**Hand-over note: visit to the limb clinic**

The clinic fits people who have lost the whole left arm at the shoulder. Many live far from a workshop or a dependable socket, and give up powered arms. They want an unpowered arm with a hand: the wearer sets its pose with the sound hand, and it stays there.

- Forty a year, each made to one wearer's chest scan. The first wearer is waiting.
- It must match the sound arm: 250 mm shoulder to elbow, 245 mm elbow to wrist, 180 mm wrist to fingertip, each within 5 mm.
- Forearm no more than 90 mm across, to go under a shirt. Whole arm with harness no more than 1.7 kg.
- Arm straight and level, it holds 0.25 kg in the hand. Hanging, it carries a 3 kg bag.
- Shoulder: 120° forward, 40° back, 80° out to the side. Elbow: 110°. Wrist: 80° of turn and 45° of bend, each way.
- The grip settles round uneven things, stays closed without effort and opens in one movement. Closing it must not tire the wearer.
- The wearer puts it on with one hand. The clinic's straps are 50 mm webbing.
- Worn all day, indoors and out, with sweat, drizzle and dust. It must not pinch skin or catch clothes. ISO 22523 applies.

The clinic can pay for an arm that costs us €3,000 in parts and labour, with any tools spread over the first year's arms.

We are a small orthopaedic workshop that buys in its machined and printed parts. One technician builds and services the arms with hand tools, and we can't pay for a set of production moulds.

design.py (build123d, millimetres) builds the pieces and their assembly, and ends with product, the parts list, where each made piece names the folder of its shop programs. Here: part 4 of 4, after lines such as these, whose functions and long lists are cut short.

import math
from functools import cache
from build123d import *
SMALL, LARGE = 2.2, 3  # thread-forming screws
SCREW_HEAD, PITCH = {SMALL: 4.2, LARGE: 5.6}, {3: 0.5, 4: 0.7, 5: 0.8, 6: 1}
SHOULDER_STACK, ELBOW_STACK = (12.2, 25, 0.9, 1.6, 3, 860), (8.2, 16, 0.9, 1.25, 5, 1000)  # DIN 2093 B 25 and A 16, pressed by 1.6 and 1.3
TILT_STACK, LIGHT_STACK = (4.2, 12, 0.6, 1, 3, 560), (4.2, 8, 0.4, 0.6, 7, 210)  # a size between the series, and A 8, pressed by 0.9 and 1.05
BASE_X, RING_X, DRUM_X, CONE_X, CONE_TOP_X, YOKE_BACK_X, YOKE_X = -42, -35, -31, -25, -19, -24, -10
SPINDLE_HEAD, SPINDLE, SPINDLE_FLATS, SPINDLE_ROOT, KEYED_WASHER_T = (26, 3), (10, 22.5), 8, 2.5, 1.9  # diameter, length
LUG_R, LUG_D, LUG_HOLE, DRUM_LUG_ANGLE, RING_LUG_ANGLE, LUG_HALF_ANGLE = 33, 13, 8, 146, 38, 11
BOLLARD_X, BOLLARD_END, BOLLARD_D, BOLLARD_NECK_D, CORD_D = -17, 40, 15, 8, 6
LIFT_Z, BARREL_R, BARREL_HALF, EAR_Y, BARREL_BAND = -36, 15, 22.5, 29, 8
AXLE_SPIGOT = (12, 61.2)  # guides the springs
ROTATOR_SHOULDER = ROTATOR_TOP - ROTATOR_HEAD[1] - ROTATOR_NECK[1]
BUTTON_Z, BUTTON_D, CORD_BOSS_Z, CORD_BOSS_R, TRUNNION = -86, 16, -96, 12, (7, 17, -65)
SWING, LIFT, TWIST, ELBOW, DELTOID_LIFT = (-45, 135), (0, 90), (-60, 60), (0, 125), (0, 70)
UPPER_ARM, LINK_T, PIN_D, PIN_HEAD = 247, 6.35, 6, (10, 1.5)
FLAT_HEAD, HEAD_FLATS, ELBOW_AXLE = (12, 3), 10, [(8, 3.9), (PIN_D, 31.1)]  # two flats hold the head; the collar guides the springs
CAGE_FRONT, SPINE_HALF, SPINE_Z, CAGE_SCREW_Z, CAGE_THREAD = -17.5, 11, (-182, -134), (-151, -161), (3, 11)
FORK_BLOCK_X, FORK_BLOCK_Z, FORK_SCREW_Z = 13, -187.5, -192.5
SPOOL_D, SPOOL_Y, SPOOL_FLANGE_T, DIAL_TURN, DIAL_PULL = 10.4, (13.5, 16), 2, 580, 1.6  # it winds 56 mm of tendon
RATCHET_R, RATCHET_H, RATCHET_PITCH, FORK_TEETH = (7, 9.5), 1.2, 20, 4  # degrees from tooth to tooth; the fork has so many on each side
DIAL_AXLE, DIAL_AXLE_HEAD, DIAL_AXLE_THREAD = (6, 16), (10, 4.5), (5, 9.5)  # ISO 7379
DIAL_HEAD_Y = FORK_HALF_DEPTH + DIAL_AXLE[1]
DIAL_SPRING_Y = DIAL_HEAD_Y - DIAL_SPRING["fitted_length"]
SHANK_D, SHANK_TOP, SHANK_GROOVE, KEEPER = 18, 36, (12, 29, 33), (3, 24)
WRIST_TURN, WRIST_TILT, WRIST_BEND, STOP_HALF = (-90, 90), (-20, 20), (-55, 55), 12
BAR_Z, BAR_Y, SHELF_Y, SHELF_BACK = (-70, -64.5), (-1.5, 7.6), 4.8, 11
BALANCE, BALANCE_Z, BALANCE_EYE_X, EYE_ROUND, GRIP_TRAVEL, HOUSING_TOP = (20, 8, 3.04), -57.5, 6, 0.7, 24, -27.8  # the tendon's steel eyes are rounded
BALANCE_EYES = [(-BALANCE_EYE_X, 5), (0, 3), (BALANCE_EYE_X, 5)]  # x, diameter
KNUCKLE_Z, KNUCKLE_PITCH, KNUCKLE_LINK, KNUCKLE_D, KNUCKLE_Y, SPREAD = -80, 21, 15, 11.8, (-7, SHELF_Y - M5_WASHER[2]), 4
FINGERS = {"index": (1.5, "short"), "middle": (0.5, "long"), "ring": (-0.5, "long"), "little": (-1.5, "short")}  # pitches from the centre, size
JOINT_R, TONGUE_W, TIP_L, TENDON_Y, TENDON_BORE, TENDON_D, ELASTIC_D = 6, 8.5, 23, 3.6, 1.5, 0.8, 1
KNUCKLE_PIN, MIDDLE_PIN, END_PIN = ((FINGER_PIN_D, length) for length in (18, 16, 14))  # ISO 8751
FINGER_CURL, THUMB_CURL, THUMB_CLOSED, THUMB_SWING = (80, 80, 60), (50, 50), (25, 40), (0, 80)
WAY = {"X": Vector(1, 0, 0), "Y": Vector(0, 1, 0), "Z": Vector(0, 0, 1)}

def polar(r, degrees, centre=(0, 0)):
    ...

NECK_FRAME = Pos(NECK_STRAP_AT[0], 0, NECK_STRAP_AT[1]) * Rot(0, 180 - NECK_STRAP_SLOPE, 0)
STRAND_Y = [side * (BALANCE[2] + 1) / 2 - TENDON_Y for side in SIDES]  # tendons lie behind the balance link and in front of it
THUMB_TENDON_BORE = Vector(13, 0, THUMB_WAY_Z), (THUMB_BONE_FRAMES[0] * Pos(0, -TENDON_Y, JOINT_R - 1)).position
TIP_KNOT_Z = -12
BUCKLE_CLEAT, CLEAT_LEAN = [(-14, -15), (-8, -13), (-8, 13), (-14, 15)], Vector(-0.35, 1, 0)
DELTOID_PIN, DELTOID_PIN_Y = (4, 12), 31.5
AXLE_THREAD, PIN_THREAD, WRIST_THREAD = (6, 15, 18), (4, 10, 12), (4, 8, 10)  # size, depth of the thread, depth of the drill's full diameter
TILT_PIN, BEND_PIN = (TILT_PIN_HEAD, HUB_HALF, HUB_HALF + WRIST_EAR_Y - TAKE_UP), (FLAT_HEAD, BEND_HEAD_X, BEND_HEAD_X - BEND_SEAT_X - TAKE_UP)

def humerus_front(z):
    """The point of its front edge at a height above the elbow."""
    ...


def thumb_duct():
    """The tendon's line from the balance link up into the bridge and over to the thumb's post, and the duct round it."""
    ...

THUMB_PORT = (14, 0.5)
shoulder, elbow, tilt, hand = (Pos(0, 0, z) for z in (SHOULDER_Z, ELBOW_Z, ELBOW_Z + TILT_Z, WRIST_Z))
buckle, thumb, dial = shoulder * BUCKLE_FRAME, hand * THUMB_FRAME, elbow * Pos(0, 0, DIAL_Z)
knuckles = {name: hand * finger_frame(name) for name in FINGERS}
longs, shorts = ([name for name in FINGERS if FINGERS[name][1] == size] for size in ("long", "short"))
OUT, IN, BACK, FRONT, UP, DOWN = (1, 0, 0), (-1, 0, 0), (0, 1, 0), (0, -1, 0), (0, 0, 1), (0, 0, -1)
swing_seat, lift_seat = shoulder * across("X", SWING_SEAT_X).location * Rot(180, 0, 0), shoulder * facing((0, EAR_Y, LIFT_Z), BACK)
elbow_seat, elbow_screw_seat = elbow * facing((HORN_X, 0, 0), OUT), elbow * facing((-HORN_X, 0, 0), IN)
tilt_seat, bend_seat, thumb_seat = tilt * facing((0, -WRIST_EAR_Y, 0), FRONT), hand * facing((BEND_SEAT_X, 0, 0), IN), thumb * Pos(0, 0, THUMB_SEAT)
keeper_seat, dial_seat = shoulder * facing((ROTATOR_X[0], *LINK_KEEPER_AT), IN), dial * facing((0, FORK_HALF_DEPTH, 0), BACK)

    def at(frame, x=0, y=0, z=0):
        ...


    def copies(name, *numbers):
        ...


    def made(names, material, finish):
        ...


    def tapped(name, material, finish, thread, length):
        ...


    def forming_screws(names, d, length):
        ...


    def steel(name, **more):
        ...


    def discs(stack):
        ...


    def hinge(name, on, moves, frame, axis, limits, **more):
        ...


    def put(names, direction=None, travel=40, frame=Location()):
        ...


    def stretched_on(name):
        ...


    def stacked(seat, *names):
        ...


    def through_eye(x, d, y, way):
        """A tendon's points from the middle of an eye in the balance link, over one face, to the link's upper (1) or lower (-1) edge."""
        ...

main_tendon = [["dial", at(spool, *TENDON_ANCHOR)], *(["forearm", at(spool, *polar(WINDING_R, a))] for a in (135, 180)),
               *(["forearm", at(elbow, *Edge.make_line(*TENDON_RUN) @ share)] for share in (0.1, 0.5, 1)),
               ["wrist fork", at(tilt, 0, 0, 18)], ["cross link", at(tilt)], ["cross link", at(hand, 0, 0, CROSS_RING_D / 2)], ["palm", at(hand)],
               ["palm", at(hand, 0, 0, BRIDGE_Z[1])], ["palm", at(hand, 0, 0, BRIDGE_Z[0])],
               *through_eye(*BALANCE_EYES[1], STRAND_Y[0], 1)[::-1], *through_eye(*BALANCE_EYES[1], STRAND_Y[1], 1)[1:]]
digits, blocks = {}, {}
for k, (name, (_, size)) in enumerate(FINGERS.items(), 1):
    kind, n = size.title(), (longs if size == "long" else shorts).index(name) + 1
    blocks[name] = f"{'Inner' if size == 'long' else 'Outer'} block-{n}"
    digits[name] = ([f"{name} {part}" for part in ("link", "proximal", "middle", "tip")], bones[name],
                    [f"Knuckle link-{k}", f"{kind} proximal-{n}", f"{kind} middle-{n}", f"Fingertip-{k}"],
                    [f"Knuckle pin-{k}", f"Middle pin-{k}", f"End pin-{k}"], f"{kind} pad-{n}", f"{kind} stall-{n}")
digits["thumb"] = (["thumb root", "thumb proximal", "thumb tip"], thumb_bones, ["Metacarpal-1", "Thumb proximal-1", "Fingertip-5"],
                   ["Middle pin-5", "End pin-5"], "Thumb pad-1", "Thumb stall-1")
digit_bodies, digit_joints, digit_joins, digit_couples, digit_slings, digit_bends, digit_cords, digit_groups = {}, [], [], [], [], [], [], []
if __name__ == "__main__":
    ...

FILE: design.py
    for k, (name, (links, frames, parts, pins, pad, stall)) in enumerate(digits.items(), 1):
        steps = [put(parts[0])]
        if name == "thumb":
            digit_bodies[links[0]] = [parts[0]]
            digit_joints.append(hinge("thumb swing", "palm", links[0], thumb, DOWN, THUMB_SWING, holds_by=[parts[0], "Thumb frame-1"]))
            digit_bends.append(["Glove-1", pad])
            tendon = [*main_tendon, *(["palm", at(hand, *thumb_duct()[0] @ (n / 8))] for n in range(9)),
                      *([links[0], at(thumb, *Edge.make_line(*THUMB_TENDON_BORE) @ share)] for share in (0, 0.2, 0.5))]
            elastic = [[links[0], at(thumb, THUMB_PORT[0], 0, THUMB_PORT[1])]]
        else:
            root, side = knuckles[name], math.copysign(1, FINGERS[name][0])
            digit_bodies[links[0]] = [parts[0], *(f"{piece}-{k}" for piece in ("Knuckle ring", "Knuckle washer", "Wave washer", "Knuckle cap", "Knuckle screw"))]
            bar = "Thumb bar-1" if side > 0 else "Heel bar-1"
            digit_joints.append(hinge(f"{name} spread", "palm", links[0], root, (0, -side, 0), (-SPREAD, SPREAD), holds_by=[f"Wave washer-{k}", bar]))
            digit_joins.append([f"Knuckle ring-{k}", parts[0], "glue"])
            digit_bends += [[pad, parts[2]], [pad, pins[1]], [stall, parts[0]]]
            steps.append(put(f"Knuckle ring-{k}", BACK, 10))
            tendon = [*through_eye(*BALANCE_EYES[1 + round(side)], STRAND_Y[name in shorts], -1), ["palm", at(root, 0, -TENDON_Y, BAR_Z[0] - KNUCKLE_Z - 0.5)],
                      [links[0], at(root, 0, -TENDON_Y, KNUCKLE_D / 2)]]
            elastic = [[links[0], at(root, 0, TENDON_Y, -KNUCKLE_D / 2)]]
        for j, (frame, curl) in enumerate(zip(frames, THUMB_CURL if name == "thumb" else FINGER_CURL)):
            digit_bodies[links[j + 1]] = [parts[j + 1], pins[j]]
            digit_joints.append(hinge(links[j + 1], links[j], links[j + 1], frame, IN, (0, curl)))
            digit_joins.append([pins[j], parts[j + 1], "press"])
            digit_couples.append({"follows": links[j + 1], "drive": "balance", "ratio": (THUMB_CLOSED[j] if name == "thumb" else curl) / GRIP_TRAVEL, "cable": True})
            steps += [put(parts[j + 1], DOWN, 20, frame), put(pins[j], OUT, 20, frame)]
            entry = Location(frame.position, frames[max(j - 1, 0)].orientation)
            for cord, y in ((tendon, -TENDON_Y), (elastic, TENDON_Y)):
                on_hub = cord is elastic or (name == "thumb" and j > 0)  # the thumb's tip rests bent back
                cord += [[links[j], at(entry, 0, y, JOINT_R)], *[[links[j], at(entry, 0, y, 0)]] * on_hub, [links[j + 1], at(frame, 0, y, -JOINT_R)]]
        digit_cords += [{"d": TENDON_D, "finish": "black braided cord", "through": tendon + [[links[-1], at(frames[-1], 0, -TENDON_Y, TIP_KNOT_Z)]]},
                        {"d": ELASTIC_D, "finish": "black elastic cord", "through": elastic + [[links[-1], at(frames[-1], 0, TENDON_Y, TIP_KNOT_Z)]]}]
        digit_bodies[links[name == "thumb"]].append(pad)
        digit_bodies[links[-3]].append(stall)
        digit_joins.append([pad, parts[-1], "press"])  # the thimble is stretched on, and its cushion keys into the bone
        digit_joins.append([stall, "Glove-1", "glue"])  # with silicone adhesive, all round
        digit_slings += [[pad, links[-3], links[-1]], [stall, "palm", links[-1]]]
        digit_bends += [[stall, parts[-2]], [stall, pins[-2]], ["Glove-1", parts[-3]]]
        digit_groups.append({"group": name, "steps": steps})

    # The shock cord crosses in front of the barrel; one strand lies outside the other
    def cord_strand(side):
        y, wrap, loop = side * (BOLLARD_END - 6.5), (BOLLARD_NECK_D + CORD_D) / 2, CORD_BOSS_R + CORD_D / 2
        over = [(0, 0.7 * y, -13), (BOLLARD_X + wrap, y, -8), (BOLLARD_X + wrap, y, 0), (BOLLARD_X, y, wrap), (BOLLARD_X - wrap, y, 0), (BOLLARD_X - 1, y, -15),
                (2, y, -18), (16, 0.65 * y, -25)]
        under = [(21.5 + 3 * side, 0, -55), (17, -side * 12.5, -75), (15, -side * loop, CORD_BOSS_Z + 3), (15, -side * 0.7 * loop, CORD_BOSS_Z - 0.7 * loop)]
        return [["yoke", at(shoulder, *p)] for p in over] + [["upper arm" if n else "barrel", at(shoulder, *p)] for n, p in enumerate(under)]

    cord_crown = ["yoke", at(shoulder, 2.5, 0, -6)]
    DYED, BLACK, SMOKE, ANODISED = "#48484a plastic", "#1e1e20 plastic", "clear grey", "#48484a anodised aluminium"

    product = {
        "name": "Tyr unpowered prosthetic arm with hand",
        "yearly": 40,
        "pieces": {
            **made(["Strap hook", "Buckle catch", "Buckle bar", "Clip housing", "Friction cone", "Shoulder yoke", "Barrel", "Barrel cap", "Rotator",
                    "Forearm fork", "Grip dial", "Dial button", "Wrist sleeve", "Wrist fork", "Cross link", "Thumb frame", "Heel frame", "Thumb bar", "Heel bar",
                    "Long proximal", "Short proximal", "Long middle", "Short middle", "Fingertip", "Metacarpal", "Thumb proximal"], "PA12", DYED),
            **made(["Upper cover", "Forearm cover", "Palm plate", "Palm lid", "Inner block", "Outer block"], "PA12", "#626262 plastic"),
            **made(["Buckle base", "Clip prong", "Base disc", "Lug ring", "Shoulder drum", "Knuckle link"], "PA12", BLACK),
            **made(["Shoulder cap"], "PA12", "#5c5040 plastic"),
            **made(["Knuckle ring"], "PA12", "#c8321e plastic"),
            **made(["Socket"], "resin", "#828a8c plastic"),
            **made(["Deltoid shell", "Cage", "Forearm shell"], "resin", "#8c8e90 plastic"),
            **made(["Long pad", "Short pad", "Thumb pad", "Palm pad", "Upper sleeve", "Forearm sleeve", "Glove", "Long stall", "Short stall", "Thumb stall"], "silicone", SMOKE),
            **made(["Harness front", "Harness back"], "fabric", "#5e5e60 fabric"),
            **made(["Chest strap", "Neck strap", "Buckle pad", "Label"], "fabric", "#565658 fabric"),
            **made(["Link pin", "Knuckle cap"], "aluminium 6061-T6", "black anodised aluminium"),
            **made(["Brace"], "aluminium 6061-T6", ANODISED),
            "Humerus": {"folder": "humerus", "material": "aluminium 6061-T6", "finish": ANODISED, "threads": [
                {"male": False, "d": CAGE_THREAD[0], "pitch": PITCH[CAGE_THREAD[0]], "from": list(mouth), "to": list(mouth + WAY["Y"] * CAGE_THREAD[1])}
                for mouth in (humerus_front(UPPER_ARM + z) for z in CAGE_SCREW_Z)]},
            **made(["Dial spring", "Keyed washer", "Balance link"], "stainless steel 304", "stainless steel"),
            **tapped("Swing spindle", "stainless steel 303", "blackened steel", AXLE_THREAD, SPINDLE[1]),
            **tapped("Lift axle", "aluminium 6061-T6", "black anodised aluminium", AXLE_THREAD, AXLE_SPIGOT[1]),
            **tapped("Elbow axle", "stainless steel 303", "stainless steel", PIN_THREAD, ELBOW_AXLE[-1][1]),
            **tapped("Wrist pin", "stainless steel 303", "stainless steel", WRIST_THREAD, TILT_PIN[2]),
            **tapped("Bend pin", "stainless steel 303", "stainless steel", WRIST_THREAD, BEND_PIN[2]),
            **forming_screws(["Cover screw"], SMALL, 8),
            **forming_screws(["Buckle screw", "Spigot screw"], SMALL, 10),
            **forming_screws(["Block screw"], SMALL, 14),
            **forming_screws(["Palm screw"], SMALL, 16),
            **forming_screws(["Bridge screw", "Knuckle screw"], LARGE, 16),
            **forming_screws(["Fork screw"], LARGE, 20),
            **forming_screws(["Base screw"], LARGE, 22),
            **{name: {"bought": size} for name, size in {
                "Magnet": "MAGNET 8x2", "Insert M5": "INSERT M5x10", "Insert M4": "INSERT M4x6", "Washer M4": "ISO7089 M4",
                "Knuckle washer": "ISO7089 M5", "Screw M6": "ISO7380 M6x16", "Barrel screw": "ISO7380 M4x20", "Thumb screw": "ISO7380 M4x20",
                "Wrist screw": "ISO7380 M4x10", "Elbow screw": "ISO7380 M4x10", "Keeper screw": "ISO7380 M4x8", "Cage screw": "ISO10642 M3x10",
                "Turn O-ring": "ORING 12x3", "Bend O-ring": "ORING 26x3"}.items()},
            **{f"Bearing {ring} ring": steel(f"sealed ball bearing 6902-2RS, 15 x 28 x 7, {ring} ring", material="bearing steel 100Cr6") for ring in ("outer", "inner")},
            **{name: steel(f"coiled spring pin ISO 8751 {d} x {length}, light duty, stainless") for name, (d, length) in {
                "Deltoid pin": DELTOID_PIN, "Keeper pin": KEEPER, "Knuckle pin": KNUCKLE_PIN, "Middle pin": MIDDLE_PIN, "End pin": END_PIN}.items()},
            "Wide washer M6": steel("large washer ISO7093 M6, 18 x 1.6, stainless"),
            "Wide washer M4": steel("large washer ISO7093 M4, 12 x 1, stainless"),
            "Thick washer": steel("heavy washer DIN 7349 M4, 12 x 1.6, stainless"),
            "Thrust washer": steel("thrust washer AS 1226, 12 x 26 x 1", material="bearing steel 100Cr6"),
            "Turn shim": steel("shim ring DIN 988, 12 x 18 x 0.5, stainless"),
            "Dial bush": steel("wrapped composite bush 6 x 8 x 6, ISO 3547, stainless back, PTFE lining"),
            "Wave washer": steel("wave spring washer 9 x 5.3 x 0.15, 1.2 free, 25 N at 0.5", material="stainless spring steel 301", grams=0.05, flexible=True),
            "Dial axle": steel("shoulder screw 6 x 16, M5, ISO 7379, stainless", threads=[
                {"male": True, "d": DIAL_AXLE_THREAD[0], "pitch": PITCH[DIAL_AXLE_THREAD[0]], "from": [0, 0, 0], "to": [0, 0, -DIAL_AXLE_THREAD[1]]}]),
            "Shoulder spring pack": discs(SHOULDER_STACK), "Elbow spring pack": discs(ELBOW_STACK),
            "Tilt spring pack": discs(TILT_STACK), "Light spring pack": discs(LIGHT_STACK),
        },
        "bodies": {
            "chest": ["Socket-1"],
            "yoke": ["Shoulder yoke-1", "Shoulder cap-1", "Swing spindle-1", "Keyed washer-1", "Thrust washer-1", "Lift axle-1",
                     *(copy for name in ("Shoulder spring pack", "Wide washer M6", "Screw M6", "Deltoid pin") for copy in copies(name, 1, 2))],
            "deltoid": ["Deltoid shell-1"],
            "barrel": ["Barrel-1", "Barrel cap-1", *(copy for name in ("Insert M4", "Washer M4", "Light spring pack", "Barrel screw") for copy in copies(name, 1, 2))],
            "upper arm": ["Rotator-1", "Humerus-1", "Brace-1", "Cage-1", "Upper cover-1", "Cover screw-1", "Insert M4-4", "Wide washer M4-2", "Keeper screw-1",
                          "Upper sleeve-1", *copies("Link pin", 1, 2), *copies("Cage screw", 1, 2)],
            "forearm": ["Forearm fork-1", "Forearm cover-1", "Forearm shell-1", "Forearm sleeve-1", "Wrist sleeve-1", "Turn O-ring-1", "Turn shim-1", *copies("Fork screw", 1, 2),
                        *copies("Keeper pin", 1, 2), "Elbow axle-1", "Elbow spring pack-1", *copies("Wide washer M6", 3, 4), "Thick washer-1", "Elbow screw-1",
                        "Insert M5-1", "Dial axle-1", "Dial spring-1"],
            "dial": ["Grip dial-1", "Dial button-1", "Dial bush-1"],
            "wrist fork": ["Wrist fork-1", "Wrist pin-1", "Wide washer M4-1", "Tilt spring pack-1", "Wrist screw-1"],
            "cross link": ["Cross link-1", *copies("Bearing outer ring", 1, 2)],
            "palm": ["Thumb frame-1", "Heel frame-1", "Bridge screw-1", "Thumb bar-1", "Heel bar-1", "Palm plate-1", "Palm lid-1", "Bend O-ring-1", "Palm pad-1", "Glove-1",
                     *copies("Bearing inner ring", 1, 2), *copies("Palm screw", *range(1, 7)), *copies("Spigot screw", 1, 2), *blocks.values(),
                     *copies("Block screw", 1, 2, 3, 4), "Insert M4-3", "Washer M4-3", "Light spring pack-3", "Thumb screw-1",
                     "Bend pin-1", "Washer M4-4", "Light spring pack-4", "Wrist screw-2"],
            "balance link": ["Balance link-1"],
            **digit_bodies,
        },
        "joins": [
            ["Harness front-1", "Harness back-1", "sew"],  # butted and flatlocked
            *[join for panel in ("Harness front-1", "Harness back-1") for join in ([panel, "Socket-1", "glue"], ["Neck strap-1", panel, "sew"], ["Clip housing-1", panel, "glue"])],
            ["Label-1", "Harness back-1", "sew"], ["Buckle pad-1", "Harness back-1", "sew"], ["Buckle base-1", "Buckle pad-1", "sew"],
            ["Chest strap-1", "Strap hook-1", "sew"],  # the strap is folded round the hook's bar and sewn to itself
            *[[copy, "Buckle base-1", "glue"] for copy in copies("Magnet", 1, 2)], *[[copy, "Buckle catch-1", "glue"] for copy in copies("Magnet", 3, 4)],
            ["Magnet-1", "Magnet-3", "magnet"], ["Magnet-2", "Magnet-4", "magnet"], ["Clip prong-1", "Clip housing-1", "snap"],
            ["Upper sleeve-1", "Clip prong-1", "press"], ["Glove-1", "Forearm sleeve-1", "press"],  # silicone, buttoned over a cleat and a stud
            ["Shoulder cap-1", "Shoulder yoke-1", "glue"], ["Dial button-1", "Grip dial-1", "snap"], ["Dial bush-1", "Grip dial-1", "press"],
            # The inserts are knurled, and melted in
            ["Insert M5-1", "Forearm fork-1", "press"],
            *[[f"Insert M4-{k}", host, "press"] for k, host in enumerate(("Barrel-1", "Barrel-1", "Thumb frame-1", "Rotator-1"), 1)],
            *[[pin, "Shoulder yoke-1", "press"] for pin in copies("Deltoid pin", 1, 2)], *[[pin, "Wrist sleeve-1", "press"] for pin in copies("Keeper pin", 1, 2)],
            *[[ring, "Cross link-1", "glue"] for ring in copies("Bearing outer ring", 1, 2)],
            # These screws have a medium thread lock, and a key still turns them
            ["Screw M6-1", "Swing spindle-1", "glue"], ["Screw M6-2", "Lift axle-1", "glue"], ["Elbow screw-1", "Elbow axle-1", "glue"],
            ["Wrist screw-1", "Wrist pin-1", "glue"], ["Wrist screw-2", "Bend pin-1", "glue"],
            *[[name, f"Insert M4-{k}", "glue"] for k, name in enumerate((*copies("Barrel screw", 1, 2), "Thumb screw-1", "Keeper screw-1"), 1)],
            ["Dial axle-1", "Insert M5-1", "glue"],
            *digit_joins,
        ],
        # N m that friction holds, and that the level arm and its payload ask: swing 7.6 and 4.1, lift 5.8 and 3.8, twist 4.2 and 2, elbow 3.2 and 2,
        # wrist turn 0.7 and 0.3, tilt 1.6 and 0.5, bend 2.1 and 0.4. Friction is taken as 0.3 on nylon, 0.35 on aluminium and 0.7 on rubber.
        # Closing the yoke's ears takes 90 N of the lift's springs, and the horns 60 N of the elbow's. 0.2 mm of creep or wear costs a pack 5 to 18 % of its force.
        "joints": [
            hinge("swing", "chest", "yoke", shoulder, IN, SWING, holds_by=["Shoulder yoke-1", "Friction cone-1"]),
            hinge("lift", "yoke", "barrel", shoulder * Pos(0, 0, LIFT_Z), FRONT, LIFT, holds_by=["Barrel-1", "Shoulder yoke-1"]),
            hinge("deltoid", "yoke", "deltoid", shoulder * Pos(BOLLARD_X, 0, 0), FRONT, DELTOID_LIFT),
            hinge("twist", "barrel", "upper arm", shoulder * Pos(0, 0, ROTATOR_SHOULDER), DOWN, TWIST, holds_by=["Barrel cap-1", "Rotator-1"]),
            hinge("elbow", "upper arm", "forearm", elbow, IN, ELBOW, holds_by=["Forearm fork-1", "Brace-1"]),
            {"name": "grip", "type": "turn-slide", "on": "forearm", "moves": "dial", "at": at(dial, 0, SPOOL_Y[0], 0), "axis": BACK,
             "range": {"slide": [0, DIAL_PULL], "turn": [0, DIAL_TURN]}, "after": {"grip.slide": DIAL_PULL}, "holds_by": ["Grip dial-1", "Forearm fork-1"]},
            hinge("wrist turn", "forearm", "wrist fork", elbow * Pos(0, 0, FORK_SCREW_Z), DOWN, WRIST_TURN, holds_by=["Turn O-ring-1", "Wrist fork-1"]),
            hinge("wrist tilt", "wrist fork", "cross link", tilt, FRONT, WRIST_TILT, holds_by=["Cross link-1", "Wrist fork-1"]),
            hinge("wrist bend", "cross link", "palm", hand, IN, WRIST_BEND, holds_by=["Bend O-ring-1", "Cross link-1"]),
            {"name": "balance", "type": "slide", "on": "palm", "moves": "balance link", "at": at(hand, 0, -TENDON_Y, BALANCE_Z), "axis": UP, "range": [0, GRIP_TRAVEL]},
            *digit_joints,
        ],
        # 0.8 N m on the dial pulls the tendon with 110 N. The bush then drags with 11 N, so the spring's 18 N seat the ratchet at every tooth.
        # With a friction of 0.15 on the polyethylene cords the link is pulled with 160 N; a straight finger presses with 2 N at its tip and 4 N at its middle, the thumb with 4 N.
        # The thumb's elastic is tied tighter, so that it closes last. Each digit bends as far as the thing held lets it, and the others go on closing.
        "couples": [{"follows": "balance", "drive": "grip.turn", "ratio": GRIP_TRAVEL / DIAL_TURN, "cable": True}, *digit_couples],
        "springs": [{"copy": "Dial spring-1", "from": ["dial", at(dial, 0, DIAL_SPRING_Y, 0)], "to": ["forearm", at(dial, 0, DIAL_HEAD_Y, 0)]}],
        "followers": [{"joint": "deltoid", "between": ["Deltoid shell-1", "Cage-1"], "toward": -1}],
        # The skins are silicone, which stretches where cloth would go taut
        "slings": [["Upper sleeve-1", "chest", "upper arm"], ["Glove-1", "forearm", "palm"], *digit_slings],
        "bends": [*[["Glove-1", part] for part in ("Cross link-1", "Wrist fork-1", "Wrist pin-1", "Wide washer M4-1", "Wrist screw-1")], *digit_bends],
        # There is nothing electric: these are the shock cord, two suspension cords, and a tendon and an elastic in each digit; the thumb's tendon is the main one.
        "cables": [
            {"d": CORD_D, "finish": "#58585a elastic cord", "through": [
                cord_crown, *cord_strand(1), ["upper arm", at(shoulder, 15, 0, CORD_BOSS_Z - CORD_BOSS_R - CORD_D / 2)], *cord_strand(-1)[::-1], cord_crown]},
            *[{"d": 3, "finish": "black braided cord", "through": [
                ["chest", at(shoulder, x, *polar(LUG_R, angle))] for x in (DRUM_X, BASE_X + 4)] + [["chest", at(shoulder, BASE_X - 3, side * 19, 47)], ["chest", at(shoulder, -54, side * 14, 56)]]}
              for angle, side in ((RING_LUG_ANGLE, 1), (DRUM_LUG_ANGLE, -1))],
            *digit_cords,
        ],
        "tools": [{"on": "Palm plate-1", "at": at(hand, 0, -30, KNUCKLE_Z), "payload_kg": 0.25}],
        "order": [
            *digit_groups,
            {"group": "thumb side", "steps": [put("Thumb frame-1"), put("Insert M4-3", DOWN, 15, thumb), put("@thumb", UP, 20, thumb),
                                              *stacked(thumb_seat, "Washer M4-3", "Light spring pack-3", "Thumb screw-1")]},
            {"group": "hand", "steps": [
                put("Cross link-1"),
                # A bearing goes in whole, but its rings are drawn apart
                put("Bearing outer ring-1", OUT), put("Bearing inner ring-1", OUT), put("Bearing outer ring-2", IN), put("Bearing inner ring-2", IN),
                put("Bend O-ring-1", IN), put("Heel frame-1", IN), put("@thumb side", OUT), put("Bend pin-1", OUT),
                *stacked(bend_seat, "Washer M4-4", "Light spring pack-4", "Wrist screw-2"), put("Bridge screw-1", IN, 60),
                put(["Thumb bar-1", "Heel bar-1"], DOWN), put(copies("Spigot screw", 1, 2), BACK), put(list(blocks.values()), FRONT), put(copies("Block screw", 1, 2, 3, 4), BACK),
                put(copies("Knuckle washer", 1, 2, 3, 4), FRONT), *[put(f"@{name}", FRONT) for name in FINGERS],
                *[put(copies(name, 1, 2, 3, 4), BACK) for name in ("Wave washer", "Knuckle cap", "Knuckle screw")],
                put("Palm plate-1", FRONT), put(copies("Palm screw", 1, 2, 3, 4), BACK), put("Balance link-1", FRONT), put("Palm lid-1", FRONT), put(copies("Palm screw", 5, 6), BACK),
                put("Wrist fork-1", UP), put("Wrist pin-1", BACK), *stacked(tilt_seat, "Wide washer M4-1", "Tilt spring pack-1", "Wrist screw-1"),
                put("Turn O-ring-1", UP), put("Turn shim-1", UP), put("Wrist sleeve-1", UP), put(copies("Keeper pin", 1, 2), OUT)]},
            {"group": "yoke", "steps": [put("Shoulder yoke-1"), put("Swing spindle-1", OUT), put("Friction cone-1", IN), put("Shoulder drum-1", IN),
                                        *stacked(swing_seat, "Keyed washer-1", "Shoulder spring pack-1", "Wide washer M6-1", "Screw M6-1")]},
            {"group": "upper arm", "steps": [
                put("Rotator-1"), put("Insert M4-4", IN), put("Humerus-1", DOWN), put("Brace-1", DOWN, 180), put(copies("Link pin", 1, 2), IN),
                *stacked(keeper_seat, "Wide washer M4-2", "Keeper screw-1"), put("Barrel-1", IN), put(copies("Insert M4", 1, 2), IN), put("Barrel cap-1", OUT),
                *[put(copies(name, 1, 2), OUT) for name in ("Washer M4", "Light spring pack", "Barrel screw")], put("Cage-1", DOWN, 190), put(copies("Cage screw", 1, 2), FRONT),
                {"put": ["Upper cover-1"], "path": [[0, 0, -4], [0, -30, 0]]}, put("Cover screw-1", DOWN)]},
            {"group": "buckle base", "steps": [put("Buckle base-1"), put(copies("Magnet", 1, 2), BACK), put("Buckle pad-1", FRONT)]},
            put("Strap hook-1"), {"put": ["Chest strap-1"], "in_place": "threaded"}, put("Buckle catch-1", BACK), put(copies("Magnet", 3, 4), FRONT),
            put("Buckle bar-1", FRONT), put(copies("Buckle screw", 1, 2), FRONT), put("@buckle base", -CLEAT_LEAN, 20, buckle),
            stretched_on("Harness front-1"), stretched_on("Harness back-1"), put("Label-1", FRONT, 20), put("Neck strap-1", OUT, 80, NECK_FRAME),
            put("Clip housing-1", UP), put("Clip prong-1", OUT),
            {"put": ["Socket-1"], "path": [[-35, 0, 0], [0, 0, -300]]},
            put("Base disc-1", OUT), put("Lug ring-1", OUT), put("@yoke", OUT), put(copies("Base screw", 1, 2, 3, 4), IN),
            put("@upper arm", (0.8, 0, -0.6), 50), put("Lift axle-1", FRONT, 70), *stacked(lift_seat, "Thrust washer-1", "Shoulder spring pack-2", "Wide washer M6-2", "Screw M6-2"),
            put("Shoulder cap-1", OUT), put("Deltoid shell-1", OUT, 80), put("Deltoid pin-1", BACK), put("Deltoid pin-2", FRONT),
            put("Forearm fork-1", DOWN), put("Insert M5-1", BACK), *stacked(elbow_seat, "Wide washer M6-3", "Elbow spring pack-1", "Elbow axle-1"),
            *stacked(elbow_screw_seat, "Wide washer M6-4", "Thick washer-1", "Elbow screw-1"),
            {"put": ["Forearm cover-1"], "path": [[0, 0, -6], [0, -40, 0]]}, put("Forearm shell-1", DOWN, 220),
            {"group": "dial", "steps": [put("Grip dial-1"), put("Dial bush-1", FRONT)]},
            {"put": ["@dial"], "path": [[0, 3, 0], [0, 0, -1.7], [0, 30, 0]]}, *stacked(dial_seat, "Dial spring-1", "Dial axle-1", "Dial button-1"),
            put("@hand", DOWN), put("Fork screw-1", OUT), put("Fork screw-2", IN),
            *[stretched_on(row[4]) for row in digits.values()], stretched_on("Palm pad-1"), stretched_on("Upper sleeve-1"), stretched_on("Forearm sleeve-1"),
            *[stretched_on(row[5]) for row in digits.values()], stretched_on("Glove-1"),
        ],
        "show": [
            {"move": {"swing": 45, "lift": 25, "elbow": 40, "wrist turn": 50, "wrist bend": -15, "thumb swing": 45, "grip.slide": DIAL_PULL}, "seconds": 1.5},
            {"move": {"grip.turn": 16 * RATCHET_PITCH}, "seconds": 1},
            {"move": {"grip.slide": 0}, "seconds": 0.2},
            {"move": {"swing": 20, "lift": 12, "twist": 35, "elbow": 100, "wrist turn": 25, "wrist tilt": 10, "wrist bend": 15}, "seconds": 1.6},
            {"move": {"grip.slide": DIAL_PULL}, "seconds": 0.2},
            {"move": {"grip.turn": 0}, "seconds": 0.7},
            {"move": {name: 0 for name in ("swing", "lift", "twist", "elbow", "wrist turn", "wrist tilt", "wrist bend", "thumb swing", "grip.slide")}, "seconds": 1.3},
        ],
        "carries": [{"on": ["Thumb bar-1", "Heel bar-1"], "newtons": 30}],  # a bag, with the arm hanging; a raised arm or a bent elbow slips under it
        "stands": False,
        "mounted": ["Socket-1"],
        "spec": {"grams": 1350},
    }
